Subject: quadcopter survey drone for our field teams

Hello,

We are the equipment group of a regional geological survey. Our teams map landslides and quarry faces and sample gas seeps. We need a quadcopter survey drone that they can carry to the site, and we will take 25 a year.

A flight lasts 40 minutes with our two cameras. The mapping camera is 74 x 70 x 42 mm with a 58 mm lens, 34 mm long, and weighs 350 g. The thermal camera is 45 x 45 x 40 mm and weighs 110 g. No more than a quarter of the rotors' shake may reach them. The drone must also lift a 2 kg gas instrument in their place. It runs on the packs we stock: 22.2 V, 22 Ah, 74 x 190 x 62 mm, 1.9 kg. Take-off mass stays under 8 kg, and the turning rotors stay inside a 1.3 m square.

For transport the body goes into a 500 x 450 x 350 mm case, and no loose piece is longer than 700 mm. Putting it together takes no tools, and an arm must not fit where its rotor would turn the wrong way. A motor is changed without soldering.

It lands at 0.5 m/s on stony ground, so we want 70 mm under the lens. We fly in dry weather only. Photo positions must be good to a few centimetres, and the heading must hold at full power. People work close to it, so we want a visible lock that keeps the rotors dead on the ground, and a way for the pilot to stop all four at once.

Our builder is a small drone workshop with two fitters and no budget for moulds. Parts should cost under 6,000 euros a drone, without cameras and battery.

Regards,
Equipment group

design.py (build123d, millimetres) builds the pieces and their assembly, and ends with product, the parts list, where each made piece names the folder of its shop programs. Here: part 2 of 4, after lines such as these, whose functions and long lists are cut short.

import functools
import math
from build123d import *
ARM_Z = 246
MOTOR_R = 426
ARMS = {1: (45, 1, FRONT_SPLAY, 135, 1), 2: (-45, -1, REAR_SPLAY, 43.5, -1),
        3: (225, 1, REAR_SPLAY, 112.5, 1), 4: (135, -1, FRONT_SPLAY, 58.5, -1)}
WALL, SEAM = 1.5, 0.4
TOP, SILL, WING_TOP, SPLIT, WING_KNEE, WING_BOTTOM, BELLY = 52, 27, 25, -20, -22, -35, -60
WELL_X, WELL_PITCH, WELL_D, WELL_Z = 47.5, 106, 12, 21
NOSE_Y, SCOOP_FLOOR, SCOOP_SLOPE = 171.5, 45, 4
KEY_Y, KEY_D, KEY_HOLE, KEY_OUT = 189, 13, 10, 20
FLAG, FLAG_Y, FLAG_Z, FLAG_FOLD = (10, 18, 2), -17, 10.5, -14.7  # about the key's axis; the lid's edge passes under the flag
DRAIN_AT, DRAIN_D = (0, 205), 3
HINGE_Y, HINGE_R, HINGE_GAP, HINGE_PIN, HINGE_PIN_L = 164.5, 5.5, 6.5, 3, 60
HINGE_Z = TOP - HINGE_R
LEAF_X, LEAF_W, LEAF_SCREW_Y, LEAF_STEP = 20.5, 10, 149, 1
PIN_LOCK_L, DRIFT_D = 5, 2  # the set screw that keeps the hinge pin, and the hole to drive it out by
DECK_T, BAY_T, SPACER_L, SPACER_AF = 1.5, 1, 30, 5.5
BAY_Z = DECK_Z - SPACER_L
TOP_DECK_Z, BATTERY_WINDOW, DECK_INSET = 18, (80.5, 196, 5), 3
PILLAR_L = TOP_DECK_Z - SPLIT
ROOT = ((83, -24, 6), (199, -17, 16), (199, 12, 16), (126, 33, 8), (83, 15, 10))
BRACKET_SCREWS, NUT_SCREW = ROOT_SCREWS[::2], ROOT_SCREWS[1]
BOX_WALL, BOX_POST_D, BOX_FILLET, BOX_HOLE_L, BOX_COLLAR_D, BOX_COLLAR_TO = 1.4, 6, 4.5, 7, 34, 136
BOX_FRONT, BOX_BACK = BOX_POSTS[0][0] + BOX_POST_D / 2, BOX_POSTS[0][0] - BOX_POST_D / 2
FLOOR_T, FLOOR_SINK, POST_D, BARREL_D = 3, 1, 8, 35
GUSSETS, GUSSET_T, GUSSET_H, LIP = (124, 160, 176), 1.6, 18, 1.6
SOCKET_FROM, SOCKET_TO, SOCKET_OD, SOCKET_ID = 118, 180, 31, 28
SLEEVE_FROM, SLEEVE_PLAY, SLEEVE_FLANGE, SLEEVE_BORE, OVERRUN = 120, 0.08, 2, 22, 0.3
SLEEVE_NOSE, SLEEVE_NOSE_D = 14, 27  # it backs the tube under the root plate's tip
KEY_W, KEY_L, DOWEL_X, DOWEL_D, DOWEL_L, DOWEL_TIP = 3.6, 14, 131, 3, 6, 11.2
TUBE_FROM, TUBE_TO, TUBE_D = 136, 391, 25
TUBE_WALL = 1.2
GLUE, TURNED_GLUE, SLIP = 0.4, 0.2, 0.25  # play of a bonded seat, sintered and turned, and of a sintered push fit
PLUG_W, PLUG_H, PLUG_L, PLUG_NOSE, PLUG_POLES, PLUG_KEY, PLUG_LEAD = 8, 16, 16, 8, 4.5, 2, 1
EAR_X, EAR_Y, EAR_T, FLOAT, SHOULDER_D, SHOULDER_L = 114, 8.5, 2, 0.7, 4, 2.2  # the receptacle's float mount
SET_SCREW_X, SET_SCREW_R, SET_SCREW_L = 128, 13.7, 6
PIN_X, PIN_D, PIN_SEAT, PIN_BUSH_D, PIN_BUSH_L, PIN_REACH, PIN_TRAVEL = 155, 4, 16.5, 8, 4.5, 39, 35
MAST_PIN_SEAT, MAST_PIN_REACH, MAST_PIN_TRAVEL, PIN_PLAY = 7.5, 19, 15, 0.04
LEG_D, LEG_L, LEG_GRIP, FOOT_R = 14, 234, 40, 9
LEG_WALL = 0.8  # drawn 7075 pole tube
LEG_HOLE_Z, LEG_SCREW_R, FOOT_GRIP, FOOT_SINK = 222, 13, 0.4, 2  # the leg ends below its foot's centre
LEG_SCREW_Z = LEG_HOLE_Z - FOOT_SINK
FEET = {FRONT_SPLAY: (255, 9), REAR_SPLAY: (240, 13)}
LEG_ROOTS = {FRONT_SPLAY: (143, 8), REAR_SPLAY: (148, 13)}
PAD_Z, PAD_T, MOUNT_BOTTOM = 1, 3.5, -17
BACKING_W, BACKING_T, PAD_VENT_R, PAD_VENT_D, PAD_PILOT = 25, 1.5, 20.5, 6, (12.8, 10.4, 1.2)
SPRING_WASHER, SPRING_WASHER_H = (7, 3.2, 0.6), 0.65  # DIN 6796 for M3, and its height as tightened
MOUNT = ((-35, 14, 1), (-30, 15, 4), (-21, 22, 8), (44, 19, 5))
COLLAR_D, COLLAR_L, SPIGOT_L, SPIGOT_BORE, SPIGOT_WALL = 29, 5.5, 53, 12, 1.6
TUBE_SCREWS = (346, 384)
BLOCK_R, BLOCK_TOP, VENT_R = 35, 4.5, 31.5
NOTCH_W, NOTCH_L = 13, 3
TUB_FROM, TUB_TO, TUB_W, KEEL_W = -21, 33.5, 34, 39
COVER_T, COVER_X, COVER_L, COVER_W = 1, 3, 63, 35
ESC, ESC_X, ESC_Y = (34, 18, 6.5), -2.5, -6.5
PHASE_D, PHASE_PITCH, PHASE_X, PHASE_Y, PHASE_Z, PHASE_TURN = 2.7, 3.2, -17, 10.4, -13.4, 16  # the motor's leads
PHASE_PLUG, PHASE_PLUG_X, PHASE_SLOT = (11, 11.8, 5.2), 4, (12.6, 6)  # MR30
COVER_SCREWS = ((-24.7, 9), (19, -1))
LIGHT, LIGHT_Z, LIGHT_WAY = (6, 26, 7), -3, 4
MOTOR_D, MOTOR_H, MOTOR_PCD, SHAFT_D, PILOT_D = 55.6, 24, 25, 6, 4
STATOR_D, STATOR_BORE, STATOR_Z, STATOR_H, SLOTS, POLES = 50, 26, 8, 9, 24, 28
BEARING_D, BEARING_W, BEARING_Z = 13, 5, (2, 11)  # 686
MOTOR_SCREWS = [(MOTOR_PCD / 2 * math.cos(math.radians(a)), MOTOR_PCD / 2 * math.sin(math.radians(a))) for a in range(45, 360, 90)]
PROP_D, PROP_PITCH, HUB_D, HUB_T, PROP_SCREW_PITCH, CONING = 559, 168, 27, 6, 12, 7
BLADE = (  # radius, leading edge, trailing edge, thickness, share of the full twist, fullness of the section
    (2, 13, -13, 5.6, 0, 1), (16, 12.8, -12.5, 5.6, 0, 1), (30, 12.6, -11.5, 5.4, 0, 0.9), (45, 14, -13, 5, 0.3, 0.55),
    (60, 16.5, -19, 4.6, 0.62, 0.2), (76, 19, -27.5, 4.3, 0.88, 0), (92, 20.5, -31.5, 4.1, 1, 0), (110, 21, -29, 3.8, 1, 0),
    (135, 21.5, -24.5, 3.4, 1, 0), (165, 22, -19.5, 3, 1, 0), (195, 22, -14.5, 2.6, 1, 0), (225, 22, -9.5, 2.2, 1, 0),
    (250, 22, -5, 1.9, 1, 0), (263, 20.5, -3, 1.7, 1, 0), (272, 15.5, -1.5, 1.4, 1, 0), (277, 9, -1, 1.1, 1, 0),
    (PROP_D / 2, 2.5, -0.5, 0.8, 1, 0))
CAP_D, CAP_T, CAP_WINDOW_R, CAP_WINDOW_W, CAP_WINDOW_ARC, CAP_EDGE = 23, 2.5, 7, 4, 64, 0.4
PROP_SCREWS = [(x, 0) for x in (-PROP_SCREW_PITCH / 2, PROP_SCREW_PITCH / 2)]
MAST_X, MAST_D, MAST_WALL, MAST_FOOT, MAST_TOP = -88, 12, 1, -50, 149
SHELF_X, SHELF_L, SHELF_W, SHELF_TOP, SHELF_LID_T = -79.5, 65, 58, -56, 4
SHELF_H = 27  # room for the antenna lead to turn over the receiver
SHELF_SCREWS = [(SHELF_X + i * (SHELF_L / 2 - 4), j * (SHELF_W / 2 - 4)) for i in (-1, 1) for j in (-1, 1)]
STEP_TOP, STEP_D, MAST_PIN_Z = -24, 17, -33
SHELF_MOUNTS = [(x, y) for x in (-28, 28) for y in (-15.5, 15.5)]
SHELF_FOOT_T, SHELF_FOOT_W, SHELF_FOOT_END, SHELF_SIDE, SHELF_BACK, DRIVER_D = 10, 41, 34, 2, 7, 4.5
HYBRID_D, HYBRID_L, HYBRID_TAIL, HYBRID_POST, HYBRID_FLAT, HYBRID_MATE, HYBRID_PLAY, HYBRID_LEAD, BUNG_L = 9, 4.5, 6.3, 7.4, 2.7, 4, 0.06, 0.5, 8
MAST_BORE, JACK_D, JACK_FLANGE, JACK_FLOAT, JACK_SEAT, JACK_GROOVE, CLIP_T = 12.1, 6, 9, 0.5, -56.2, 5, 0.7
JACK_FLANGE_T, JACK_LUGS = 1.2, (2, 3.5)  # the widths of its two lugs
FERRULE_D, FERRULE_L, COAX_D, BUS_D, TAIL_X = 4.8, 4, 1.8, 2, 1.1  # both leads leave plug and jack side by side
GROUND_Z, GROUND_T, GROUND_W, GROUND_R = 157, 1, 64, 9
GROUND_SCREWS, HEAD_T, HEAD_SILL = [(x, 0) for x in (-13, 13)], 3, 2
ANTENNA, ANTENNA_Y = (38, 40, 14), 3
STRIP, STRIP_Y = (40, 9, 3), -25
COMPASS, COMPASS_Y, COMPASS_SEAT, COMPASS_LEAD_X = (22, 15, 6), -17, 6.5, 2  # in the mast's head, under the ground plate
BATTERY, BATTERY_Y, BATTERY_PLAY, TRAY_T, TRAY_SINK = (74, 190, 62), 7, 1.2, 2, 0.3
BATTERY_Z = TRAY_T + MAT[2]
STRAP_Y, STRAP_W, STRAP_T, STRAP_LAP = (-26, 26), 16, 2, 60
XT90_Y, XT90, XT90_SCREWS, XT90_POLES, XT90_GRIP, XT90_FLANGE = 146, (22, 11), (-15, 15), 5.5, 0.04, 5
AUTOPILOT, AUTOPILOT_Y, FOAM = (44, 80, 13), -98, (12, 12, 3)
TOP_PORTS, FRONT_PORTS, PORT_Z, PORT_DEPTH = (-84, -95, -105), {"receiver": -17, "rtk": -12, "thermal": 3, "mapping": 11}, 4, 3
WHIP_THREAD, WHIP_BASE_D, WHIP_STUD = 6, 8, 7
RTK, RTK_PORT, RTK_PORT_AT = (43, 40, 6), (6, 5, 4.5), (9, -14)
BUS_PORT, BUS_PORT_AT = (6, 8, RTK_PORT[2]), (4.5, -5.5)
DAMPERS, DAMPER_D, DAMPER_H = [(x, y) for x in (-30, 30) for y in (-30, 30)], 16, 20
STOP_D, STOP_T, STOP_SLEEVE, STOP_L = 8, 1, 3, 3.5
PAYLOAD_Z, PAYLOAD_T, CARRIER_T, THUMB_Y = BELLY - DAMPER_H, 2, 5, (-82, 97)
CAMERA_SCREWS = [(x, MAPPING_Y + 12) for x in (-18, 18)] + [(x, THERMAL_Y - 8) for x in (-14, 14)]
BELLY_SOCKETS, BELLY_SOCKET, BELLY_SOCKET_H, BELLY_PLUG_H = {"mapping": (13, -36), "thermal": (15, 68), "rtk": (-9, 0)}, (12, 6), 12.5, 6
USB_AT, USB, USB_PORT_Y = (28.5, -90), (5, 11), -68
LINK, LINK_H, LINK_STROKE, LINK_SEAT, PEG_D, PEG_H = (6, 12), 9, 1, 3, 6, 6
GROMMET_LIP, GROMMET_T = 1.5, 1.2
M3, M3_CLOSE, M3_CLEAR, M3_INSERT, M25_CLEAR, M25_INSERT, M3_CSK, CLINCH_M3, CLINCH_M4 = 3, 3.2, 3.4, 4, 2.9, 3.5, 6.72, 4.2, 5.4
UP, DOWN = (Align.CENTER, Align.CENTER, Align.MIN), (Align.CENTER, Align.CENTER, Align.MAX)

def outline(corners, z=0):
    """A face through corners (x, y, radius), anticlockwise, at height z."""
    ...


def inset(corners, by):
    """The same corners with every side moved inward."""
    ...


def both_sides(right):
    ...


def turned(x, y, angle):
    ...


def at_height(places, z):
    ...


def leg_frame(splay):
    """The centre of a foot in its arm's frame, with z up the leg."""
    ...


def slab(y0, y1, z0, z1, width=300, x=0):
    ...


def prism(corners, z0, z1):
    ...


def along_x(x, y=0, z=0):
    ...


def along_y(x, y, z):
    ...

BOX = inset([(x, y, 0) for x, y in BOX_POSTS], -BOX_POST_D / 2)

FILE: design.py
def bracket(arm):
    """The fairing between root plate and main deck, bonded round the arm's socket: it holds the lock pin and the leg."""
    _, hand, splay, _, sense = ARMS[arm]
    edge, floor = inset(ROOT, 2 * SEAM), SPLIT + FLOOR_T
    barrel_from = BOX_COLLAR_TO + SEAM
    barrel_l = SOCKET_TO - 0.5 - barrel_from
    leg_top = LEG_L - FOOT_SINK
    stub = Plane(leg_frame(splay))
    with BuildPart() as part:
        add(prism(edge, SPLIT, TOP_DECK_Z))
        add(prism(inset(edge, WALL), floor - FLOOR_SINK, TOP_DECK_Z + 1) & slab(-50, 50, SPLIT, 30, 2 * (SOCKET_TO - 3)), mode=Mode.SUBTRACT)
        add(slab(-50, 50, floor, 30, 40, SOCKET_TO + 20), mode=Mode.SUBTRACT)
        # Open toward the root block, which is set in from above
        add(slab(BOX[-1][1] - SEAM, 50, SPLIT - 1, 30, 2 * (BOX_FRONT + SEAM)), mode=Mode.SUBTRACT)
        with Locations(at_height(BRACKET_SCREWS, SPLIT)):
            Cylinder(POST_D / 2, TOP_DECK_Z - SPLIT, align=UP)
        add(prism(inset(edge, WALL / 2), SPLIT + 1, TOP_DECK_Z - 0.5) & slab(BRACKET_SCREWS[1][1], 50, SPLIT, 30, 3, BRACKET_SCREWS[1][0]))
        with Locations(along_x(barrel_from)):
            Cylinder(BARREL_D / 2 - 0.2, barrel_l, align=UP)
        add(slab(-20, 20, 12, 30, barrel_l - 5, barrel_from + barrel_l / 2 - 0.5) & prism(inset(edge, WALL), 0, 30), mode=Mode.SUBTRACT)
        add([prism(inset(edge, WALL / 2), SPLIT + 1, top) & slab(y0, y1, SPLIT, 30, length, barrel_from + length / 2)
             for y0, y1, top, length in ((-50, 0, 9, barrel_l), (-1, 14, -8, barrel_l / 2), (-50, 50, TOP_DECK_Z - 2, 2))])
        add(prism(inset(edge, WALL / 2), -7, 7) & slab(-50, 50, SPLIT, 30, 13, PIN_X - 0.5))
        # Gussets up the side that faces the waist, and the lip that joins their feet
        (x0, y0, _), (x1, y1, _) = ROOT[:2]
        feet = [(x, y0 + (y1 - y0) * (x - x0) / (x1 - x0) + 2 * SEAM) for x in GUSSETS]
        for x, face in feet:
            with BuildSketch(Plane.YZ.offset(x)):
                Polygon((face + 1, SPLIT), (face + 1, SPLIT + GUSSET_H), (face + 0.2, SPLIT + GUSSET_H), (face - 2, SPLIT + 2), (face - 2, SPLIT), align=None)
            extrude(amount=GUSSET_T / 2, both=True)
        add(prism([(x, face + out, 0) for (x, face), out in ((feet[0], -LIP), (feet[-1], -LIP), (feet[-1], 1), (feet[0], 1))], SPLIT, SPLIT + LIP))
        # Leg stub; its lip stands 1 proud of the leg
        with BuildSketch(stub.offset(leg_top - LEG_GRIP)):
            Ellipse(LEG_D / 2 + 1.1, LEG_D / 2 + 1)
        with BuildSketch(stub.offset(leg_top - LEG_GRIP + 14)):
            Ellipse(LEG_D / 2 + 2.8, LEG_D / 2 + 2)
        with BuildSketch(stub.offset(leg_top - 8)):
            Ellipse(LEG_D / 2 + 6, LEG_D / 2 + 4)
        with BuildSketch(Plane.XY.offset(SPLIT + 0.5)):
            with Locations(LEG_ROOTS[splay]):
                Ellipse(16, 11.2)
        loft(ruled=True)
        # The leg is a push fit, held by one screw from inboard
        screw = stub.location * Location((-LEG_SCREW_R, 0, LEG_SCREW_Z), (0, -90, 0))
        with Locations(screw):
            Cylinder(POST_D / 2, LEG_SCREW_R - LEG_D / 2, align=DOWN)
            CounterBoreHole(M3_CLEAR / 2, M3_INSERT / 2, 4.5, LEG_SCREW_R)
        with Locations(stub.offset(leg_top).location):
            Cylinder((LEG_D + SLIP) / 2, LEG_GRIP + 1, align=DOWN, mode=Mode.SUBTRACT)
        with Locations(stub.offset(leg_top - LEG_GRIP).location):
            Cone(LEG_D / 2 + 0.45, LEG_D / 2, 0.6, align=UP, mode=Mode.SUBTRACT)
        # Bore of the socket with its lead-in, and the way in of a dowel that lies below
        with Locations(along_x(barrel_from)):
            Cylinder((SOCKET_OD + GLUE) / 2, barrel_l + 2, align=UP, mode=Mode.SUBTRACT)
        with Locations(along_x(SOCKET_TO - 0.5)):
            Cone(SOCKET_OD / 2, SOCKET_OD / 2 + 0.7, 0.6, align=UP, mode=Mode.SUBTRACT)
        if sense > 0:
            with Locations((DOWEL_X, 0, 0)):
                Cylinder((DOWEL_D + GLUE) / 2, 60, align=DOWN, mode=Mode.SUBTRACT)
        # Side window and glue hole, lock pin's seat, tie-down eyes
        with BuildSketch(Plane.XZ):
            with Locations((167, 0)):
                RectangleRounded(11, 22, 2)
        extrude(amount=30, mode=Mode.SUBTRACT)
        with Locations(along_y(167, SOCKET_ID / 2, 0)):
            Cylinder(1.5, 12, align=UP, mode=Mode.SUBTRACT)
        with Locations(along_y(PIN_X, -30, 0)):
            Cylinder(PIN_D / 2 + 0.25, 60, align=UP, mode=Mode.SUBTRACT)
        with Locations(along_y(PIN_X, PIN_SEAT, 0)):
            Cylinder((PIN_BUSH_D + GLUE) / 2, 12, align=UP, mode=Mode.SUBTRACT)
        with Locations(along_y(PIN_X, PIN_SEAT + PIN_BUSH_L, 0)):
            Cylinder(5.2, 12, align=UP, mode=Mode.SUBTRACT)
        with Locations([(SOCKET_TO + 5.5, y, floor) for y in (-10.5, 8.5)]):
            Cylinder(4.8, 1.2, align=UP)
            Cylinder(2.2, 12, mode=Mode.SUBTRACT)
        with Locations(at_height(BRACKET_SCREWS, TOP_DECK_Z)):
            Hole(M3_INSERT / 2, PILLAR_L)
    return part.part if hand > 0 else mirror(part.part, Plane.XZ)


def make_bracket_front_right():
    return bracket(1)


def make_bracket_rear_right():
    return bracket(2)


def make_bracket_rear_left():
    return bracket(3)


def make_bracket_front_left():
    return bracket(4)


SOCKET_L, SLEEVE_SHOULDER, EDGE, LEAD_IN = SOCKET_TO - SOCKET_FROM, SOCKET_TO + OVERRUN - SLEEVE_FROM, 0.3, 0.5
SLEEVE_L = SLEEVE_SHOULDER + SLEEVE_FLANGE + SLEEVE_NOSE
SOCKET_PROFILE = ((SOCKET_ID / 2, 0), (SOCKET_OD / 2 - LEAD_IN, 0), (SOCKET_OD / 2, LEAD_IN), (SOCKET_OD / 2, SOCKET_L),
                  (SOCKET_ID / 2 + LEAD_IN, SOCKET_L), (SOCKET_ID / 2, SOCKET_L - LEAD_IN))
SLEEVE_D, SLEEVE_SEAT, SLEEVE_STEP = SOCKET_ID - SLEEVE_PLAY, TUBE_D + TURNED_GLUE, TUBE_FROM - SLEEVE_FROM
DOWEL_HOLE, BOX_BORE, PLUG_WAY = DOWEL_D + 0.1, SOCKET_OD + TURNED_GLUE, PLUG_W + 2 * FLOAT + 0.2
SLEEVE_PROFILE = ((SLEEVE_BORE / 2, 0), (SLEEVE_D / 2 - 2 * LEAD_IN, 0), (SLEEVE_D / 2, 2 * LEAD_IN), (SLEEVE_D / 2, SLEEVE_SHOULDER),
                  (SOCKET_OD / 2, SLEEVE_SHOULDER), (SOCKET_OD / 2, SLEEVE_L - SLEEVE_NOSE), (SLEEVE_NOSE_D / 2, SLEEVE_L),
                  (SLEEVE_SEAT / 2 + EDGE, SLEEVE_L), (SLEEVE_SEAT / 2, SLEEVE_L - EDGE), (SLEEVE_SEAT / 2, SLEEVE_STEP), (SLEEVE_BORE / 2, SLEEVE_STEP))


def make_arm_socket():
    with BuildPart() as socket:
        with BuildSketch(Plane.XZ):
            Polygon(*SOCKET_PROFILE, align=None)
        revolve(axis=Axis.Z)
        with Locations(along_y(0, 0, PIN_X - SOCKET_FROM)):
            Cylinder(PIN_D / 2, 40, mode=Mode.SUBTRACT)
        with Locations(along_x(0, 0, DOWEL_X - SOCKET_FROM)):
            Cylinder(DOWEL_HOLE / 2, 20, align=UP, mode=Mode.SUBTRACT)
    return socket.part


def make_arm_sleeve():
    with BuildPart() as sleeve:
        with BuildSketch(Plane.XZ):
            Polygon(*SLEEVE_PROFILE, align=None)
        revolve(axis=Axis.Z)
        with Locations(along_y(0, 0, PIN_X - SLEEVE_FROM)):
            Cylinder(PIN_D / 2, 40, mode=Mode.SUBTRACT)
        with Locations(along_y(0, 0, SET_SCREW_X - SLEEVE_FROM)):
            Cylinder(M3 / 2, SLEEVE_D, align=UP, mode=Mode.SUBTRACT)
        # The slot finds the dowel 5 mm before the plug touches
        with BuildSketch(Plane.YZ):
            SlotOverall(2 * KEY_L, KEY_W, rotation=90)
        extrude(amount=SLEEVE_D, mode=Mode.SUBTRACT)
    return sleeve.part


def keyed(grow):
    """The arm plug's section, with two corners cut off so that it mates one way only."""
    x, y, cut = PLUG_H / 2, PLUG_W / 2, PLUG_KEY + 0.5
    return inset([(-x, -y, 0), (x - cut, -y, 0), (x, cut - y, 0), (x, y - cut, 0), (x - cut, y, 0), (-x, y, 0)], -grow)


def make_plug_holder():
    """A set screw in the sleeve fixes its depth and angle, and frees it with its plug. It runs on past the lock pin, whose tunnel keeps the wires away."""
    pin = PIN_X - SLEEVE_FROM
    with BuildPart() as holder:
        Cylinder((SLEEVE_BORE - SLIP) / 2, pin + 6, align=UP)
        chamfer(holder.edges().filter_by(GeomType.CIRCLE), LEAD_IN)
        add(prism(keyed(GLUE / 2), 0, PLUG_L), mode=Mode.SUBTRACT)
        with Locations((0, 0, PLUG_L)):
            Box(PLUG_H + GLUE, PLUG_W - 1.2, pin, align=UP, mode=Mode.SUBTRACT)
        with Locations((0, 0, PLUG_L + WALL)):
            Cylinder(SLEEVE_BORE / 2 - 1.5, pin, align=UP, mode=Mode.SUBTRACT)
        with Locations(along_y(0, 0, pin)):
            Cylinder(PIN_D / 2 + 1.8, SLEEVE_BORE - 2.5)
            Cylinder(PIN_D / 2 + 0.5, SLEEVE_BORE + 2, mode=Mode.SUBTRACT)
        with Locations(along_y(0, SET_SCREW_R - SET_SCREW_L, SET_SCREW_X - SLEEVE_FROM)):
            Cylinder(M3_CLOSE / 2, SET_SCREW_L, align=UP, mode=Mode.SUBTRACT)
    return holder.part


TUBE_L, TUBE_PIN_HOLE = TUBE_TO - TUBE_FROM, PIN_D + 0.1


def make_arm_tube():
    with BuildPart() as tube:
        with BuildSketch():
            Circle(TUBE_D / 2)
            Circle(TUBE_D / 2 - TUBE_WALL, mode=Mode.SUBTRACT)
        extrude(amount=TUBE_L)
        with Locations(along_y(0, 0, PIN_X - TUBE_FROM)):
            Cylinder(TUBE_PIN_HOLE / 2, 40, mode=Mode.SUBTRACT)
        with Locations([along_y(0, 0, x - TUBE_FROM) for x in TUBE_SCREWS]):
            Cylinder(M3_CLOSE / 2, 40, mode=Mode.SUBTRACT)
    return tube.part


def make_leg():
    with BuildPart() as leg:
        with BuildSketch():
            Circle(LEG_D / 2)
            Circle(LEG_D / 2 - LEG_WALL, mode=Mode.SUBTRACT)
        extrude(amount=LEG_L)
        with Locations(along_x(0, 0, LEG_HOLE_Z)):
            Cylinder(M3_CLOSE / 2, LEG_D, align=DOWN, mode=Mode.SUBTRACT)
    return leg.part


def make_foot():
    """A bought rubber ferrule, drawn as it is before the leg stretches it."""
    bore = (LEG_D - FOOT_GRIP) / 2
    with BuildPart() as foot:
        with BuildSketch(Plane.XZ):
            with BuildLine():
                RadiusArc((0, -FOOT_R), (FOOT_R, 0), -FOOT_R)
                Polyline((FOOT_R, 0), (FOOT_R, 5), (FOOT_R - 0.5, 10), (bore + 0.5, 10), (bore, 9.5), (bore, -FOOT_SINK), (0, -FOOT_SINK), (0, -FOOT_R))
            make_face()
        revolve(axis=Axis.Z)
    return foot.part


# ---------------------------------------------------------------- arm tips

SPIGOT_R = TUBE_D / 2 - TUBE_WALL - GLUE / 2  # the inserts' rims bear on the tube's bore
COVER_HALF = ((COVER_X - COVER_L / 2, 12, 2), (TUB_FROM, COVER_W / 2, 3), (COVER_X + COVER_L / 2, COVER_W / 2, 3))
COVER = [*((x, -y, r) for x, y, r in COVER_HALF), *COVER_HALF[::-1]]

def make_motor_mount():
    plan = [*((x, -y, r) for x, y, r in MOUNT), *MOUNT[::-1]]
    collar, tip = MOUNT[0][0], MOUNT[-1][0]
    ceiling, seat = PAD_Z - PAD_T, MOUNT_BOTTOM + COVER_T
    screws = [x - MOTOR_R for x in TUBE_SCREWS]
    with BuildPart() as mount:
        # Tub under the motor, and the light block beyond it
        with BuildSketch(Plane.YZ.offset(collar)):
            add(outline(both_sides(((KEEL_W / 2, MOUNT_BOTTOM, 1.5), (23, -6, 3), (23, 20, 0)))))
        keel = extrude(amount=90, mode=Mode.PRIVATE)
        add(prism(plan, MOUNT_BOTTOM - 1, BLOCK_TOP))
        fillet(mount.faces().sort_by(Axis.Z)[-1].edges().filter_by_position(Axis.X, -10, 50), 2)
        add(keel, mode=Mode.INTERSECT)
        with Locations((0, 0, PAD_Z)):
            Cylinder(BLOCK_R, 10, align=UP, mode=Mode.SUBTRACT)
        add(slab(-30, 30, PAD_Z, 20, 60, -10), mode=Mode.SUBTRACT)
        # Collar with its cheeks, saddle and spigot
        with Locations(along_x(collar)):
            Cylinder(COLLAR_D / 2, COLLAR_L, align=UP)
        with BuildSketch(Plane.XZ):
            Polygon((collar + 1, 0), (-19, 0), (-19, PAD_Z + 0.5), (collar + COLLAR_L, 8), (collar + 1, 8), align=None)
        cheeks = extrude(amount=25, both=True, mode=Mode.PRIVATE)
        add((cheeks & prism(inset(plan, 0.6), -1, 20)) - Solid.make_cylinder(MOTOR_D / 2 + 1.5, 30, Plane.XY.offset(-5)))
        with BuildSketch(Plane.YZ.offset(collar + 0.5)):
            Circle(COLLAR_D / 2 - 0.2)
            Circle(TUBE_D / 2 + 0.45, mode=Mode.SUBTRACT)
            with Locations((0, -5)):
                Rectangle(40, 20, align=(Align.CENTER, Align.MIN), mode=Mode.SUBTRACT)
        extrude(amount=-6.5)
        with Locations(along_x(collar - SPIGOT_L)):
            Cone(SPIGOT_R - 0.6, SPIGOT_R, 1, align=UP)
        with Locations(along_x(collar - SPIGOT_L + 1)):
            Cylinder(SPIGOT_R, SPIGOT_L, align=UP)
        # The spigot is thin but for its neck and the bosses of its inserts
        with BuildSketch(Plane.XY):
            wide = SPIGOT_R - SPIGOT_WALL
            Polygon((collar - SPIGOT_L, 0), (collar + COLLAR_L, 0), (collar + COLLAR_L, SPIGOT_BORE / 2), (screws[1] - 4, SPIGOT_BORE / 2),
                    (screws[1] - 12, wide), (collar - SPIGOT_L, wide), align=None)
        revolve(axis=Axis.X, mode=Mode.SUBTRACT)
        with Locations([Location((screws[0], side * (SPIGOT_R - 1), 0), (90 * side, 0, 0)) for side in (-1, 1)]):
            Cylinder(POST_D / 2, 3, align=UP)
        add(slab(-NOTCH_W / 2, NOTCH_W / 2, PAD_Z, COLLAR_D, 2 * NOTCH_L, collar + COLLAR_L), mode=Mode.SUBTRACT)
        add(slab(-7.5, 7.5, PAD_Z, 6.5, 9, collar + 9.5), mode=Mode.SUBTRACT)
        with Locations([along_y(x, 0, 0) for x in screws]):
            Cylinder(M3_INSERT / 2, TUBE_D, mode=Mode.SUBTRACT)
        # Room for the speed controller and its leads, their way through the solid neck, and the cover's seat
        with BuildSketch(Plane.XY.offset(seat)):
            with Locations((TUB_FROM, 0)):
                RectangleRounded(TUB_TO - TUB_FROM, TUB_W, 3, align=(Align.MIN, Align.CENTER))
        extrude(amount=ceiling - seat, mode=Mode.SUBTRACT)
        add(slab(-TUB_W / 2 + 1, TUB_W / 2 - 1, ceiling - 1, PAD_Z - WALL, TUB_TO - BACKING_W / 2 - 3, (TUB_TO + BACKING_W / 2 + 1) / 2), mode=Mode.SUBTRACT)
        for x, y, z, width, height in ((collar + 1, 0, -1.5, 11, 8), (TUB_FROM + 0.5, ESC_Y / 2 - 1, -9, 13, 11)):
            with BuildSketch(Plane.YZ.offset(x)):
                with Locations((y, z)):
                    RectangleRounded(width, height, 3.5)
        loft(ruled=True, mode=Mode.SUBTRACT)
        add(slab(BACKING_W / 2 + 0.7, TUB_W / 2 + 0.5, seat + PHASE_PLUG[2] + 0.2, PAD_Z - 1, 6, PHASE_PLUG_X))  # keeps the motor's plug down on the cover
        with Locations((*COVER_SCREWS[1], seat)):
            Cylinder(3.5, PAD_Z - 0.5 - seat, align=UP)
        with BuildSketch(Plane.XY.offset(seat)):
            add(outline(inset(COVER, -SLIP)))
        extrude(amount=-3, mode=Mode.SUBTRACT)
        with Locations(at_height(COVER_SCREWS, seat)):
            Cylinder(M3_INSERT / 2, 7, align=UP, mode=Mode.SUBTRACT)
        with Locations(((TUB_TO + tip) / 2 + 0.5, 0, MOUNT_BOTTOM)):
            Box(tip - TUB_TO - 5, TUB_W - 4, LIGHT_Z - LIGHT[2] / 2 - WALL - MOUNT_BOTTOM, align=UP, mode=Mode.SUBTRACT)
        # The pad, with a pilot that enters the motor's base
        with Locations((0, 0, PAD_Z)):
            Cylinder(PAD_PILOT[0] / 2, PAD_PILOT[2], align=UP)
        chamfer(mount.edges(Select.LAST).sort_by(Axis.Z)[-1], EDGE)
        with BuildSketch(Plane.XY.offset(PAD_Z + 2)):
            Circle(PAD_PILOT[1] / 2)
            with Locations(MOTOR_SCREWS):  # ISO 273 medium: the pilot alone centres the motor
                Circle(M3_CLEAR / 2)
            with Locations([turned(PAD_VENT_R, 0, angle) for angle in (-22.5, 22.5)]):  # under the motor's vents
                Circle(PAD_VENT_D / 2)
            SlotArc(Edge.make_circle(VENT_R, start_angle=-27, end_angle=27), 3)
            with Locations((PHASE_X, PHASE_Y)):  # the motor's plug goes through
                RectangleRounded(*PHASE_SLOT[::-1], 1.5)
        extrude(amount=ceiling - PAD_Z - 2.5, mode=Mode.SUBTRACT)
        with Locations((tip - LIGHT[0] / 2 + 0.5, 0, LIGHT_Z)):
            Box(LIGHT[0] + 1, LIGHT[1] + GLUE, LIGHT[2] + GLUE, mode=Mode.SUBTRACT)
        with Locations(along_x(TUB_TO - 1, LIGHT_WAY, LIGHT_Z - 2)):
            Cylinder(1.6, 6.5, align=UP, mode=Mode.SUBTRACT)
    return mount.part


def make_backing_plate():
    """It spreads the motor's four screws, 700 N each at 0.4 N m, to 6.6 MPa on the nylon pad, which they clamp against the motor; spring washers follow its creep."""
    with BuildPart() as plate:
        with BuildSketch():
            RectangleRounded(BACKING_W, BACKING_W, 3.5)
            Circle(7, mode=Mode.SUBTRACT)
            with Locations(MOTOR_SCREWS):
                Circle(M3_CLOSE / 2, mode=Mode.SUBTRACT)
        extrude(amount=BACKING_T)
    return plate.part


def make_controller_cover():
    with BuildPart() as cover:
        with BuildSketch():
            add(outline(COVER))
            with Locations(*COVER_SCREWS):
                Circle(M3_CLEAR / 2, mode=Mode.SUBTRACT)
            with Locations((25, 0), (30, 0)):
                SlotOverall(22, 3, rotation=90, mode=Mode.SUBTRACT)
        extrude(amount=COVER_T)
    return cover.part


def make_propeller_cap():
    with BuildPart() as cap:
        with BuildSketch():
            Circle(CAP_D / 2)
            for middle in (90, 270):
                SlotArc(Edge.make_circle(CAP_WINDOW_R, start_angle=middle - CAP_WINDOW_ARC / 2, end_angle=middle + CAP_WINDOW_ARC / 2), CAP_WINDOW_W, mode=Mode.SUBTRACT)
        extrude(amount=CAP_T)
        chamfer(cap.faces().sort_by(Axis.Z)[-1].edges(), CAP_EDGE)
        with Locations((0, 0, CAP_T)):
            Hole(PILOT_D / 2)
        with Locations(at_height(PROP_SCREWS, CAP_T)):
            Hole(M3_CLEAR / 2)
    return cap.part


def blade_section(radius, lead, trail, thick, twist, full):
    """An aerofoil, blended toward the hub's rounded bar, at the angle that the pitch gives."""
    angle = twist * math.atan(PROP_PITCH / (2 * math.pi * max(radius, 92)))
    rise = HUB_T / 2 + CONING * max(radius - 30, 0) / (PROP_D / 2 - 30)
    sides = []
    for side in (1, -1):
        points = []
        for k in range(9):
            s = (1 - math.cos(k * math.pi / 8)) / 2
            foil = 1.1 * math.sqrt(s) * (1 - s) + 0.19 * math.sqrt(s * (1 - s))
            bar = 0.5 * (4 * s * (1 - s)) ** 0.25
            y = lead + (trail - lead) * s
            camber = 0.16 * (lead - trail) * s * (1 - s) * (1 - full)
            points.append((radius, y, rise + y * math.tan(angle) + camber + side * thick * (bar * full + foil * (1 - full))))
        sides.append(Edge.make_spline(points[::side], parameters=list(range(9))))
    return Face(Wire(sides))


def make_propeller(sense=1):
    """T-Motor 22 x 6.6 inch; sense 1 turns anticlockwise seen from above."""
    with BuildPart() as propeller:
        Cylinder(HUB_D / 2, HUB_T, align=UP)
        blade = loft([blade_section(*row) for row in BLADE], mode=Mode.PRIVATE)
        with PolarLocations(0, 2):
            add(blade)
        with Locations((0, 0, HUB_T)):
            Hole(PILOT_D / 2, HUB_T + 1)
        with Locations(at_height(PROP_SCREWS, HUB_T)):
            Hole(1.6, HUB_T + 1)
    return propeller.part if sense > 0 else mirror(propeller.part, Plane.XZ)


def make_motor_base():
    with BuildPart() as base:
        with BuildSketch(Plane.XZ):
            low, high = BEARING_Z[0] + BEARING_W, BEARING_Z[1]
            Polygon((BEARING_D / 2, 0), (MOTOR_D / 2 - 1.5, 0), (MOTOR_D / 2 - 0.3, 1.2), (MOTOR_D / 2 - 0.3, 4), (MOTOR_D / 2 - 2, 4), (MOTOR_D / 2 - 2.5, 2),
                    (16, 2), (15.5, STATOR_Z - 2), (STATOR_BORE / 2 + 1, STATOR_Z), (STATOR_BORE / 2, STATOR_Z), (STATOR_BORE / 2, STATOR_Z + STATOR_H),
                    (BEARING_D / 2, STATOR_Z + STATOR_H), (BEARING_D / 2, high), (BEARING_D / 2 - 0.7, high), (BEARING_D / 2 - 0.7, low), (BEARING_D / 2, low), align=None)
        revolve(axis=Axis.Z)
        with Locations((0, 0, STATOR_Z + 0.5)), PolarLocations(10, 12):
            Cylinder(1.7, STATOR_H, align=UP, mode=Mode.SUBTRACT)
        with PolarLocations(20.5, 8, start_angle=22.5):
            Cylinder(3.5, 6, mode=Mode.SUBTRACT)
        with Locations((PHASE_X, PHASE_Y)):  # the leads' way out
            Box(PHASE_D + 1, 2 * PHASE_PITCH + PHASE_D + 1, 4, align=UP, mode=Mode.SUBTRACT)
        with Locations(MOTOR_SCREWS):
            Cylinder(M3 / 2, 6, align=UP, mode=Mode.SUBTRACT)
    return base.part


def make_motor_stator():
    with BuildPart() as stator:
        with BuildSketch(Plane.XY.offset(STATOR_Z)):
            Circle(STATOR_BORE / 2 + 2.5)
            with PolarLocations(19.5, SLOTS):
                Rectangle(9, 2.2)
            with PolarLocations(STATOR_D / 2 - 0.7, SLOTS):
                Rectangle(1.1, 5)
            Circle(STATOR_BORE / 2, mode=Mode.SUBTRACT)
        extrude(amount=STATOR_H)
        with Locations((0, 0, STATOR_Z + STATOR_H / 2)), PolarLocations(20, SLOTS):
            Box(6.6, 4, STATOR_H + 4)
    return stator.part


def make_motor_bell():
    ring = MOTOR_D / 2 - 1
    with BuildPart() as bell:
        with BuildSketch(Plane.XZ):
            bearing = BEARING_Z[1] + BEARING_W
            Polygon((SHAFT_D / 2, bearing), (4, bearing), (4, 17.6), (9.5, 17.6), (11, MOTOR_H - 2), (ring - 1, MOTOR_H - 3), (ring, MOTOR_H - 4), (ring, 4.6),
                    (MOTOR_D / 2, 4.6), (MOTOR_D / 2, MOTOR_H - 2.4), (ring, MOTOR_H - 1.4), (14, MOTOR_H - 0.6), (13.5, MOTOR_H), (SHAFT_D / 2, MOTOR_H), align=None)
        revolve(axis=Axis.Z)
        with Locations((0, 0, STATOR_Z)), PolarLocations(ring - 0.7, POLES):
            Box(1.6, 4.4, STATOR_H, align=UP)
        with Locations(at_height(PROP_SCREWS, MOTOR_H)):
            Hole(M3 / 2, 8)
    return bell.part


def make_motor_shaft():
    with BuildPart() as shaft:
        with BuildSketch(Plane.XZ):
            r, groove, tip = SHAFT_D / 2, BEARING_Z[0], MOTOR_H + HUB_T + 1.5
            Polygon((0, 0.3), (r, 0.3), (r, groove - 0.7), (2.5, groove - 0.7), (2.5, groove), (r, groove), (r, MOTOR_H), (PILOT_D / 2 - 0.02, MOTOR_H),
                    (PILOT_D / 2 - 0.02, tip - 0.4), (PILOT_D / 2 - 0.4, tip), (0, tip), align=None)
        revolve(axis=Axis.Z)
    return shaft.part


# ---------------------------------------------------------------- mast

def make_mast_shelf():
    top, bottom = SHELF_TOP - SHELF_LID_T, SHELF_TOP - SHELF_H
    outer, inner = SHELF_X - SHELF_L / 2, SHELF_X + SHELF_L / 2
    with BuildPart() as shelf:
        with BuildSketch(Plane.XY.offset(bottom)):
            with Locations((SHELF_X, 0)):
                RectangleRounded(SHELF_L, SHELF_W, 2)
        extrude(amount=top - bottom)
        # The foot across the belly, the receiver's room and the tunnel of its lead
        with BuildSketch(Plane.XY.offset(BELLY)):
            with Locations((SHELF_FOOT_END, 0)):
                RectangleRounded(SHELF_FOOT_END - inner + 5, SHELF_FOOT_W, 4, align=(Align.MAX, Align.CENTER))
            RectangleRounded(48, 19, 4, mode=Mode.SUBTRACT)
        extrude(amount=-SHELF_FOOT_T)
        with BuildSketch(Plane.XY.offset(top)):
            with Locations((outer + WALL, 0)):
                Rectangle(SHELF_L - WALL - SHELF_BACK, SHELF_W - 2 * SHELF_SIDE, align=(Align.MIN, Align.CENTER))
            with Locations(SHELF_SCREWS):
                RectangleRounded(7.6, 7.6, 3, mode=Mode.SUBTRACT)
        extrude(amount=bottom + WALL - top, mode=Mode.SUBTRACT)
        mouth, floor = inner - SHELF_BACK - 1, BELLY - SHELF_FOOT_T + 2
        add(slab(-5, 5, floor, BELLY - 2, -mouth, mouth / 2), mode=Mode.SUBTRACT)
        add(slab(-SHELF_W / 2 + 8, SHELF_W / 2 - 8, bottom + WALL, BELLY - SHELF_FOOT_T - 1, SHELF_BACK, inner - WALL - SHELF_BACK / 2), mode=Mode.SUBTRACT)
        with BuildSketch(Plane.XY.offset(BELLY - SHELF_FOOT_T)):
            with Locations([(0, y) for _, y in SHELF_MOUNTS[:2]]):
                RectangleRounded(44, 6, 2)
        extrude(amount=SHELF_FOOT_T - 2, mode=Mode.SUBTRACT)
        with Locations((-WELL_X, 0, top)):  # the driver's way to the belly screw above
            Hole(DRIVER_D / 2)
        with Locations(at_height(SHELF_SCREWS, top)):
            Hole(M25_INSERT / 2, 7)
        with Locations([Location((x, y, BELLY - SHELF_FOOT_T), (180, 0, 0)) for x, y in SHELF_MOUNTS]):
            CounterBoreHole(M3_CLEAR / 2, 3.3, 3)
    return shelf.part


def jack_section(play=0):
    """The mast jack's body, or with play its hole: two unequal lugs let it in one way, and keep it from turning."""
    with BuildSketch() as section:
        for width, side in zip(JACK_LUGS, (Align.MIN, Align.MAX)):
            Rectangle(width + 2 * play, JACK_FLANGE, align=(Align.CENTER, side))
        Circle(JACK_FLANGE / 2 + play, mode=Mode.INTERSECT)
        Circle(JACK_D / 2 + play)
    return section.sketch


def make_shelf_lid():
    with BuildPart() as lid:
        with BuildSketch(Plane.XY.offset(SHELF_TOP)):
            with Locations((SHELF_X, 0)):
                RectangleRounded(SHELF_L, SHELF_W, 2)
        extrude(amount=-SHELF_LID_T)
        with BuildSketch(Plane.XY.offset(SHELF_TOP - SHELF_LID_T)):  # pockets below, clear of the mast's ribs
            with Locations((SHELF_X, 0)):
                RectangleRounded(SHELF_L - 8, SHELF_W - 8, 9)
            with Locations((MAST_X, 0)):
                Circle(21, mode=Mode.SUBTRACT)
        extrude(amount=SHELF_LID_T / 2, mode=Mode.SUBTRACT)
        with Locations((MAST_X, 0, SHELF_TOP)):
            Cylinder(STEP_D / 2, STEP_TOP - SHELF_TOP, align=UP)
        for angle in range(0, 360, 60):
            with BuildSketch(Plane((MAST_X, 0, SHELF_TOP), x_dir=(*turned(1, 0, angle + 30), 0), z_dir=(*turned(0, -1, angle + 30), 0))):
                Polygon((STEP_D / 2 - 1, 0), (20, 0), (20, 1), (STEP_D / 2 - 1, 18), align=None)
            extrude(amount=1, both=True)
        with Locations(along_y(MAST_X, 0, MAST_PIN_Z)):
            Cylinder(PIN_BUSH_D / 2 + 1.8, MAST_PIN_SEAT + PIN_BUSH_L, align=UP)
        with Locations((MAST_X, 0, STEP_TOP)):
            CounterSinkHole(MAST_BORE / 2, MAST_D / 2 + 0.7, STEP_TOP - MAST_FOOT, 90)
            Hole(JACK_FLANGE / 2 + JACK_FLOAT, STEP_TOP - JACK_SEAT)
        with BuildSketch(Plane((MAST_X, 0, JACK_SEAT))):  # the jack floats
            add(jack_section(JACK_FLOAT))
        extrude(amount=-SHELF_LID_T, mode=Mode.SUBTRACT)
        with Locations((-WELL_X, 0, SHELF_TOP)):
            Hole(DRIVER_D / 2)
        with Locations(along_y(MAST_X, MAST_PIN_SEAT + PIN_BUSH_L, MAST_PIN_Z)):
            Cylinder((PIN_D + GLUE) / 2, MAST_PIN_REACH + 0.3, align=DOWN, mode=Mode.SUBTRACT)
        with Locations(along_y(MAST_X, MAST_PIN_SEAT, MAST_PIN_Z)):
            Cylinder((PIN_BUSH_D + GLUE) / 2, 8, align=UP, mode=Mode.SUBTRACT)
        with Locations(at_height(SHELF_SCREWS, SHELF_TOP)):
            Hole(M25_CLEAR / 2)
    return lid.part


MAST_L = MAST_TOP - MAST_FOOT


def make_mast():
    with BuildPart() as mast:
        with BuildSketch():
            Circle(MAST_D / 2)
            Circle(MAST_D / 2 - MAST_WALL, mode=Mode.SUBTRACT)
        extrude(amount=MAST_L)
        with Locations(along_y(0, 0, MAST_PIN_Z - MAST_FOOT)):
            Cylinder(TUBE_PIN_HOLE / 2, 20, mode=Mode.SUBTRACT)
    return mast.part


def make_mast_bung():
    with BuildPart() as bung:
        with BuildSketch():
            Circle(MAST_D / 2 - MAST_WALL - GLUE / 2)
            Circle((HYBRID_TAIL + GLUE) / 2, mode=Mode.SUBTRACT)
        extrude(amount=BUNG_L)
    return bung.part


def make_mast_head():
    """Its top face is z = 0. A pocket holds the compass square to the airframe, and the ground plate covers it."""
    seat = MAST_TOP - GROUND_Z
    width, length = COMPASS[0] + GLUE, COMPASS[1] + GLUE
    with BuildPart() as head:
        with BuildSketch():
            SlotOverall(36, 18)
        extrude(amount=-HEAD_T)
        Cylinder(MAST_D / 2 + 2, 16 - seat, align=DOWN)
        with BuildSketch():
            with Locations((0, COMPASS_Y - length / 2 - WALL)):
                RectangleRounded(width + 2 * WALL, length + 3 * WALL, 2.5, align=(Align.CENTER, Align.MIN))
        extrude(amount=-COMPASS_SEAT - WALL)
        for z, flare in ((0, LEAD_IN), (-LEAD_IN, 0), (-COMPASS_SEAT, 0)):
            with BuildSketch(Plane((0, COMPASS_Y, z))):
                RectangleRounded(width + 2 * flare, length + 2 * flare, 1 + flare)
        loft(ruled=True, mode=Mode.SUBTRACT)
        add(slab(COMPASS_Y, 0, -COMPASS_SEAT + 1, 1, BUS_D + 1, COMPASS_LEAD_X), mode=Mode.SUBTRACT)  # the way of its lead into the mast
        with Locations((0, COMPASS_Y)):  # a drain, by which it is also pushed out
            Hole(DRAIN_D / 2)
        with Locations(Location((0, 0, seat - 16), (180, 0, 0))):
            CounterSinkHole((MAST_D + GLUE) / 2, MAST_D / 2 + 0.7, 16, 90)
        Hole(MAST_D / 2 - MAST_WALL)
        add(slab(0, 12, seat + HEAD_SILL, -HEAD_T + 1, 7, -1), mode=Mode.SUBTRACT)  # the antenna lead's window, over a sill that covers the mast's end
        with Locations(GROUND_SCREWS):
            Hole(M3_CLEAR / 2)
    return head.part


def make_ground_plate():
    with BuildPart() as plate:
        with BuildSketch():
            RectangleRounded(GROUND_W, GROUND_W, GROUND_R)
            with Locations(GROUND_SCREWS):
                Circle(M3_CLEAR / 2, mode=Mode.SUBTRACT)
        extrude(amount=GROUND_T)
    return plate.part


def make_foam_strip():
    with BuildPart() as strip:
        with BuildSketch():
            RectangleRounded(*STRIP[:2], 2)
        extrude(amount=STRIP[2])
    return strip.part


def make_antenna():
    width, length, height = ANTENNA
    pillow = lambda w, l: both_sides(((0.43 * w, -0.45 * l, 0.2 * w), (0.53 * w, 0, 1.1 * w), (0.43 * w, 0.45 * l, 0.2 * w)))
    with BuildPart() as antenna:
        for z, shrink in ((0, 0), (7, 1), (9, 6), (height, 8)):
            right = pillow(width - shrink, length - shrink)
            bulge = 0.52 * (length - shrink)
            corners = [(0, -bulge, 1.1 * width), *right[:3], (0, bulge, 1.1 * width), *right[3:]]
            with BuildSketch(Plane.XY.offset(z)):
                add(outline([(x, y + ANTENNA_Y, r) for x, y, r in corners]))
        loft(ruled=True)
        fillet(antenna.faces().sort_by(Axis.Z)[-1].edges(), 2)
        with Locations(along_y(0, ANTENNA_Y + length / 2 - 3, 5)):
            Cone(2.4, 1.7, 7, align=UP)
        with Locations(GROUND_SCREWS):
            Cylinder(M3 / 2, 5, align=UP, mode=Mode.SUBTRACT)
    return antenna.part


def make_key_flag():
    """About the arming key's axis. It is soft, and the opening lid folds it up."""
    with BuildPart() as flag:
        with BuildSketch():
            with Locations((0, FLAG_Y)):
                RectangleRounded(*FLAG[:2], 1)
        extrude(amount=FLAG[2])
    return flag.part


# ---------------------------------------------------------------- bought parts

@functools.cache
def make_screw(kind, d, length):
    """ISO 4762 cap, ISO 7380 button, ISO 10642 countersunk or DIN 464 knurled head."""
    r = d / 2
    heads = {"cap": ((r, 0), (0.92 * d, 0), (0.92 * d, 0.9 * d), (0.83 * d, d), (0, d)),
             "button": ((r, 0), (0.95 * d - 0.02, 0), (0.95 * d - 0.02, 0.09 * d), (0.85 * d, 0.24 * d), (0.62 * d, 0.44 * d), (0.4 * d, 0.55 * d), (0, 0.55 * d)),
             "sunk": ((r, -0.62 * d), (1.12 * d, 0), (0, 0)),
             "knurled": ((r, 0), (d, 0), (d, 1.5 * d), (2 * d, 1.5 * d), (2 * d, 2.4 * d), (0, 2.4 * d))}[kind]
    with BuildPart() as screw:
        with BuildSketch(Plane.XZ):
            Polygon((0, -length), (r - 0.3, -length), (r, 0.3 - length), *heads, align=None)
        revolve(axis=Axis.Z)
        if kind != "knurled":
            with BuildSketch(Plane.XY.offset(heads[-1][1])):
                RegularPolygon(d * (0.48 if kind == "cap" else 0.37), 6)
            extrude(amount=-0.4 * d, mode=Mode.SUBTRACT)
    return screw.part


@functools.cache
def make_ring(outside, bore, z0, z1):
    """Inserts, standoffs, bushes and bearing rings."""
    with BuildPart() as ring:
        with BuildSketch(Plane.XY.offset(z0)):
            Circle(outside / 2)
            Circle(bore / 2, mode=Mode.SUBTRACT)
        extrude(amount=z1 - z0)
    return ring.part


def make_clinch_nut(d, shank, body, height):
    with BuildPart() as nut:
        Cylinder(body / 2, height, align=UP)
        Cylinder(shank / 2, 0.9, align=DOWN)
        Hole(d / 2)
    return nut.part


def make_grommet(hole, sheet=DECK_T):
    """In a sheet that lies on z = 0."""
    r, flange = hole / 2, hole / 2 + GROMMET_LIP
    with BuildPart() as grommet:
        with BuildSketch(Plane.XZ):
            Polygon((r - GROMMET_LIP, -GROMMET_T), (r + 0.5, -GROMMET_T), (flange, 0), (r, 0), (r, sheet), (flange, sheet),
                    (r + 0.5, sheet + GROMMET_T), (r - GROMMET_LIP, sheet + GROMMET_T), align=None)
        revolve(axis=Axis.Z)
    return grommet.part


def make_spacer(length):
    with BuildPart() as spacer:
        with BuildSketch():
            RegularPolygon(SPACER_AF / 2, 6, major_radius=False)
        extrude(amount=length)
        with Locations((0, 0, 0), Location((0, 0, length), (180, 0, 0))):
            Cylinder(M3 / 2, 8, align=UP, mode=Mode.SUBTRACT)
    return spacer.part


def make_set_screw(d, length):
    with BuildPart() as screw:
        Cylinder(d / 2, length, align=DOWN)
        chamfer(screw.edges().sort_by(Axis.Z)[0], EDGE)
        with BuildSketch():
            RegularPolygon(d / 4, 6, major_radius=False)
        extrude(amount=-2, mode=Mode.SUBTRACT)
    return screw.part


def make_shoulder_screw():
    """Its shoulder stands on z = 0."""
    with BuildPart() as screw:
        Cylinder(M3 / 2, 5, align=DOWN)
        Cylinder(SHOULDER_D / 2, SHOULDER_L, align=UP)
        with Locations((0, 0, SHOULDER_L)):
            Cylinder(3.5, 3, align=UP)
        with BuildSketch(Plane.XY.offset(SHOULDER_L + 3)):
            RegularPolygon(1, 6, major_radius=False)
        extrude(amount=-1.8, mode=Mode.SUBTRACT)
    return screw.part


def make_o_ring(bore, cord):
    with BuildPart() as ring:
        Torus((bore + cord) / 2, cord / 2)
    return ring.part


def make_dowel(d, length):
    with BuildPart() as dowel:
        Cylinder(d / 2, length, align=UP)
        chamfer(dowel.edges().filter_by(GeomType.CIRCLE), EDGE)
    return dowel.part


def make_case(size, radius=2):
    """A cased electronic unit, standing on z = 0."""
    with BuildPart() as case:
        Box(*size, align=UP)
        fillet(case.edges().filter_by(Axis.Z), radius)
        chamfer(case.faces().sort_by(Axis.Z)[-1].edges(), min(0.8, radius / 2))
    return case.part


def make_autopilot():
    """With its keyed sockets in top, front and side."""
    width, length, height = AUTOPILOT
    with BuildPart() as unit:
        add(make_case(AUTOPILOT, 2))
        with Locations([(0, y - AUTOPILOT_Y, height) for y in TOP_PORTS]):
            Box(14, 5, PORT_DEPTH, align=DOWN, mode=Mode.SUBTRACT)
        with Locations([along_y(x, length / 2, PORT_Z) for x in FRONT_PORTS.values()]):
            Box(4, 5, PORT_DEPTH, align=DOWN, mode=Mode.SUBTRACT)
        with Locations(along_x(width / 2, USB_PORT_Y - AUTOPILOT_Y, PORT_Z)):
            Box(3.2, 9, PORT_DEPTH, align=DOWN, mode=Mode.SUBTRACT)
    return unit.part


def make_whip(length):
    """A bulkhead antenna that hangs under z = 0."""
    with BuildPart() as whip:
        with BuildSketch(Plane.XZ):
            r = WHIP_BASE_D / 2
            Polygon((0, -length), (1.5, -length), (2.2, 1 - length), (2.8, -18), (r, -14), (r, 0), (WHIP_THREAD / 2, 0), (WHIP_THREAD / 2, WHIP_STUD), (0, WHIP_STUD), align=None)
        revolve(axis=Axis.Z)
    return whip.part


def make_belly_socket(size, mouth):
    """Its mouth lies on z = 0, level with the belly, and its flange bears under the avionics deck."""
    with BuildPart() as socket:
        add(make_case((*size, BELLY_SOCKET_H), 0.5))
        with Locations((0, 0, BAY_Z - BAY_T - BELLY)):
            Box(size[0] + 3, size[1] + 3, 1.5, align=DOWN)
        Box(*mouth, 5, align=UP, mode=Mode.SUBTRACT)
    return socket.part


def make_belly_plug():
    with BuildPart() as plug:
        Box(*BELLY_SOCKET, BELLY_PLUG_H, align=DOWN)
        chamfer(plug.faces().sort_by(Axis.Z)[0].edges(), 0.8)
        Box(BELLY_SOCKET[0] - 2 + XT90_GRIP, BELLY_SOCKET[1] - 2 + XT90_GRIP, 4.5, align=UP)
    return plug.part


def make_speed_controller():
    length, width, height = ESC
    with BuildPart() as unit:
        Box(length, width, height - 2, align=UP)
        with Locations((0, 0, height - 2)), GridLocations(9, 8, 3, 2):
            Box(6, 5, 2, align=UP)
    return unit.part


def make_battery():
    with BuildPart() as pack:
        Box(*BATTERY, align=UP)
        fillet(pack.edges().filter_by(Axis.Y), 4)
    return pack.part


def make_strap():
    """Drawn closed, round the pack and the main deck: its hook side laps its loop side on top, which leaves 1.5 mm under the lid."""
    half, top = BATTERY[0] / 2, BATTERY_Z + BATTERY[2]
    inside = ((-half, -DECK_T, 0), (half, -DECK_T, 0), (half, top, 4), (-half, top, 4))
    with BuildPart() as strap:
        with BuildSketch(Plane.XZ):
            add(outline(inset(inside, -STRAP_T)))
            add(outline(inside), mode=Mode.SUBTRACT)
            with Locations((0, top + STRAP_T)):
                Rectangle(STRAP_LAP, STRAP_T, align=(Align.CENTER, Align.MIN))
        extrude(amount=STRAP_W / 2, both=True)
    return strap.part


def make_battery_socket():
    """XT90 panel socket; its flange stands on z = 0."""
    with BuildPart() as socket:
        with BuildSketch():
            SlotOverall(40, 14)
        extrude(amount=XT90_FLANGE)
        with BuildSketch(Plane.XY.offset(-4.5)):
            RectangleRounded(*XT90, 1)
        extrude(amount=19.5)
        with Locations((0, 0, 15)):
            Box(XT90[0] - 2, XT90[1] - 2, 11, align=DOWN, mode=Mode.SUBTRACT)
        with Locations([(x, 0, XT90_FLANGE) for x in XT90_SCREWS]):
            Hole(M3 / 2, XT90_FLANGE + 1)
    return socket.part


def make_battery_plug():
    with BuildPart() as plug:
        with BuildSketch():
            RectangleRounded(*XT90, 1)
        extrude(amount=14)
        Box(XT90[0] - 2 + XT90_GRIP, XT90[1] - 2 + XT90_GRIP, 10.5, align=DOWN)
    return plug.part


def make_arm_plug():
    """Along z, with its back at z = PLUG_L and its nose below z = 0."""
    with BuildPart() as plug:
        add(prism(keyed(0), 0, PLUG_L))
        add(prism(keyed(-1), -PLUG_NOSE, 0))
        chamfer(plug.faces().sort_by(Axis.Z)[0].edges(), PLUG_LEAD)
    return plug.part


def make_arm_receptacle():
    """Along z; its two ears stand on z = 0, with holes wide enough to float on the shoulder screws."""
    mouth = SLEEVE_FROM - 0.5 - EAR_X
    with BuildPart() as receptacle:
        with Locations((0, 0, mouth)):
            Box(PLUG_H, PLUG_W, PLUG_L + 0.5, align=DOWN)
        with BuildSketch():
            SlotCenterToCenter(2 * EAR_Y, 7.6, rotation=90)
            with Locations((0, -EAR_Y), (0, EAR_Y)):
                Circle(SHOULDER_D / 2 + FLOAT, mode=Mode.SUBTRACT)
        extrude(amount=EAR_T)
        add(prism(keyed(-0.9), mouth - PLUG_NOSE, mouth), mode=Mode.SUBTRACT)
    return receptacle.part


def make_lock_pin(reach):
    """Its head bears on z = 0."""
    with BuildPart() as pin:
        with BuildSketch(Plane.XZ):
            r = (PIN_D - PIN_PLAY) / 2
            Polygon((0, -reach), (r - 0.7, -reach), (r, 1 - reach), (r, 0), (4.5, 0), (4.5, 2), (3, 3), (0, 3), align=None)
        revolve(axis=Axis.Z)
        with Locations(along_x(0, 0, 5)):
            Cylinder(3, 1.6)
            Cylinder(1.7, 1.6, mode=Mode.SUBTRACT)
    return pin.part

def make_tag():
    with BuildPart() as tag:
        with BuildSketch(Plane.XZ):
            with BuildLine():
                Polyline((0, 25), (0, 0), (1.8, 0))
                Spline((1.8, 0), (3.2, 4), (3, 11), (3.8, 19), (3.4, 23), (1.5, 25))
                Line((1.5, 25), (0, 25))
            make_face()
        revolve(axis=Axis.Z)
    return tag.part


def make_key_socket():
    with BuildPart() as socket:
        Cylinder(KEY_D / 2, 2, align=UP)
        Cylinder(KEY_HOLE / 2, 12, align=DOWN)
        with Locations((0, 0, 2)):
            Hole(3.05, 10)
    return socket.part


def make_arming_key():
    with BuildPart() as key:
        with Locations((0, 0, 2)):
            Cylinder(3, 9.5, align=DOWN)
            Cylinder(KEY_D / 2 - 1, FLAG_Z - 2.5, align=UP)
        with BuildSketch(Plane.XY.offset(FLAG_Z - 1)):
            with Locations((0, -6)):
                RectangleRounded(12.5, 15, 1)
            with Locations((0, 2.5)):
                Circle(3.8)
        extrude(amount=4)
        with Locations((0, -16, FLAG_Z + FLAG[2] / 2)):
            Box(FLAG[0] + GLUE, 16, FLAG[2] + GLUE, mode=Mode.SUBTRACT)
    return key.part


def hybrid_key(grow=0):
    """The section of the jack's post, with a flat, so that the mast goes home one way only."""
    with BuildSketch() as key:
        Circle(HYBRID_POST / 2 + grow)
        with Locations((HYBRID_FLAT + grow, 0)):
            Rectangle(HYBRID_D, HYBRID_D, align=(Align.MIN, Align.CENTER), mode=Mode.SUBTRACT)
    return key.sketch


def make_mast_plug():
    """Its shoulder bears under the bung at z = 0. The shell takes the jack's post before the contacts meet; these are not drawn."""
    with BuildPart() as plug:
        Cylinder(HYBRID_TAIL / 2, BUNG_L, align=UP)
        Cylinder(HYBRID_D / 2, HYBRID_L, align=DOWN)
        for z, flare in ((0, HYBRID_LEAD), (HYBRID_LEAD, 0), (HYBRID_MATE, 0)):
            with BuildSketch(Plane.XY.offset(z - HYBRID_L)):
                add(hybrid_key(HYBRID_PLAY / 2 + flare))
        loft(ruled=True, mode=Mode.SUBTRACT)
    return plug.part


def make_mast_jack():
    """Its flange stands on z = 0, and a clip in its groove keeps it in the shelf lid; its two leads leave by a crimp ferrule."""
    groove = SHELF_TOP - SHELF_LID_T - JACK_SEAT
    r, neck = JACK_D / 2, JACK_GROOVE / 2
    with BuildPart() as jack:
        with BuildSketch(Plane.XZ):
            Polygon((0, groove - 2 - FERRULE_L), (FERRULE_D / 2, groove - 2 - FERRULE_L), (FERRULE_D / 2, groove - 2), (r, groove - 2),
                    (r, groove - CLIP_T - 0.05), (neck, groove - CLIP_T - 0.05), (neck, groove), (r, groove), (r, 0), (JACK_FLANGE / 2, 0),
                    (JACK_FLANGE / 2, JACK_FLANGE_T), (0, JACK_FLANGE_T), align=None)
        revolve(axis=Axis.Z)
        extrude(jack_section(), groove, dir=(0, 0, 1))
        with BuildSketch(Plane.XY.offset(JACK_FLANGE_T)):
            add(hybrid_key())
        extrude(amount=HYBRID_MATE)
        chamfer(jack.faces().sort_by(Axis.Z)[-1].edges(), HYBRID_LEAD)
    return jack.part


def make_rtk_receiver():
    """With the MMCX socket of its antenna lead and the JST GH socket that passes the CAN bus on to the compass, each with its plug in it."""
    with BuildPart() as unit:
        add(make_case(RTK, 1))
        for size, place in ((RTK_PORT, RTK_PORT_AT), (BUS_PORT, BUS_PORT_AT)):
            with Locations((*place, RTK[2])):
                Box(*size, align=UP)
    return unit.part


def make_phase_plug(male):
    """One half of an MR30 pair, along x; the two meet at x = 0."""
    length, width, height = PHASE_PLUG
    with BuildPart() as plug:
        Box(length, width, height, align=(Align.MAX if male else Align.MIN, Align.CENTER, Align.CENTER))
        grip = XT90_GRIP * male
        Box(5, width - 2 + grip, height - 2 + grip, align=(Align.MIN, Align.CENTER, Align.CENTER), mode=Mode.ADD if male else Mode.SUBTRACT)
    return plug.part


def make_tether_stop():
    """Its flange stands on z = 0, and its sleeve lines the hole."""
    with BuildPart() as stop:
        Cylinder(STOP_D / 2, STOP_T, align=UP)
        Cylinder(STOP_SLEEVE / 2, STOP_L, align=DOWN)
        Hole(0.5)
    return stop.part


def make_spring_washer():
    """Its rim stands on z = 0."""
    outside, bore, t = SPRING_WASHER
    with BuildPart() as washer:
        with BuildSketch(Plane.XZ):
            Polygon((outside / 2, 0), (outside / 2, t), (bore / 2, SPRING_WASHER_H), (bore / 2, SPRING_WASHER_H - t), align=None)
        revolve(axis=Axis.Z)
    return washer.part


def make_jack_clip():
    with BuildPart() as clip:
        with BuildSketch():
            Circle(5.5)
            Circle(JACK_GROOVE / 2, mode=Mode.SUBTRACT)
            Rectangle(6, 4.1, align=(Align.MIN, Align.CENTER), mode=Mode.SUBTRACT)
        extrude(amount=CLIP_T)
    return clip.part


def make_payload_socket():
    """Its flange stands on z = 0. Free, its six spring pins reach the plate's underside; they are drawn pressed in by their 1 mm working stroke."""
    with BuildPart() as socket:
        add(make_case((LINK[0] + 4, LINK[1] + 4, LINK_H), 1))
        Box(LINK[0] + 0.6, LINK[1] + 0.6, 0.6, align=DOWN)
        with GridLocations(2.54, 2.54, 2, 3):
            Cylinder(0.5, PAYLOAD_T - LINK_STROKE, align=DOWN)
    return socket.part


def make_thin_nut(across, thread):
    """It hangs under z = 0."""
    with BuildPart() as nut:
        with BuildSketch():
            RegularPolygon(across / 2, 6, major_radius=False, rotation=30)
            Circle(thread / 2, mode=Mode.SUBTRACT)
        extrude(amount=-2)
    return nut.part


def make_damper():
    """A hollow silicone ball between two hexagon ends, with an M3 stud above and an M3 nut below; its top face is z = 0."""
    with BuildPart() as damper:
        with BuildSketch(Plane.XY, Plane.XY.offset(3 - DAMPER_H)):
            RegularPolygon(5, 6, major_radius=False)
        extrude(amount=-3)
        Cylinder(M3 / 2, 5.5, align=UP)
        with Locations((0, 0, -DAMPER_H / 2)):
            Sphere(DAMPER_D / 2)
            Sphere(DAMPER_D / 2 - 1.2, mode=Mode.SUBTRACT)
            Cylinder(0.75, DAMPER_D, rotation=(90, 0, 0), align=UP, mode=Mode.SUBTRACT)
        with Locations((0, 0, -DAMPER_H)):
            Cylinder(2.5, 5.5, align=UP)
            Cylinder(M3 / 2, 5, align=UP, mode=Mode.SUBTRACT)
    return damper.part


def make_camera(size, y, lens_d, lens_l):
    """Hangs under z = 0 and looks down."""
    with BuildPart() as camera:
        with Locations((0, y)):
            Box(*size, align=DOWN)
        fillet(camera.edges().filter_by(Axis.Z), 4)
        with Locations((0, y, -size[2])):
            Cylinder(lens_d / 2, lens_l, align=DOWN)
        with Locations((0, y, -size[2] - lens_l)):
            Cone(lens_d / 2 - 3, lens_d / 4, 3, align=UP, mode=Mode.SUBTRACT)
        with Locations([p for p in CAMERA_SCREWS if abs(p[1] - y) < size[1] / 2]):
            Hole(M3 / 2, 6.5)
    return camera.part


# ---------------------------------------------------------------- assembly

DATUM = Pos(0, 0, ARM_Z)
FLIP = Rot(180, 0, 0)
ARM = {n: DATUM * Rot(0, 0, ARMS[n][0]) for n in ARMS}
SEAT = {n: ARM[n] * Rot(0 if ARMS[n][4] > 0 else 180, 0, 0) for n in ARMS}  # a clockwise arm's root is turned over, and fits only a clockwise socket
TIP = {n: ARM[n] * Pos(MOTOR_R, 0, 0) for n in ARMS}
MOTOR = {n: TIP[n] * Pos(0, 0, PAD_Z) for n in ARMS}
ROTOR = {n: MOTOR[n] * Rot(0, 0, ARMS[n][3] - ARMS[n][0]) for n in ARMS}
PIN = {n: ARM[n] * Location((PIN_X, ARMS[n][1] * (PIN_SEAT + PIN_BUSH_L), 0), (-90 * ARMS[n][1], 0, 0)) for n in ARMS}
LEG = {n: ARM[n] * Location((FEET[splay][0], hand * FEET[splay][1], FOOT_R - ARM_Z), (0, -splay, 0)) for n, (_, hand, splay, *_) in ARMS.items()}
LEG_SCREW = {n: LEG[n] * Location((-LEG_SCREW_R, 0, LEG_SCREW_Z), (0, -90, 0)) for n in ARMS}
MAST_PIN = DATUM * along_y(MAST_X, MAST_PIN_SEAT + PIN_BUSH_L, MAST_PIN_Z)
KEY = DATUM * Pos(0, KEY_Y, SCOOP_FLOOR)
PIN_LOCK = DATUM * along_x(HINGE_PIN_L / 2 + PIN_LOCK_L, HINGE_Y, HINGE_Z)
BACKING_Z = PAD_Z - PAD_T - BACKING_T
RTK_X, RTK_Z = SHELF_X - 2, SHELF_TOP - SHELF_H + WALL
AUTOPILOT_Z, CARRIER_Z = BAY_Z + FOAM[2], PAYLOAD_Z - PAYLOAD_T
LEAF_SCREWS = [(x, LEAF_SCREW_Y) for x in (-LEAF_X, LEAF_X)]
EARS = [ARM[n] * along_x(EAR_X, y) for n in ARMS for y in (-EAR_Y, EAR_Y)]
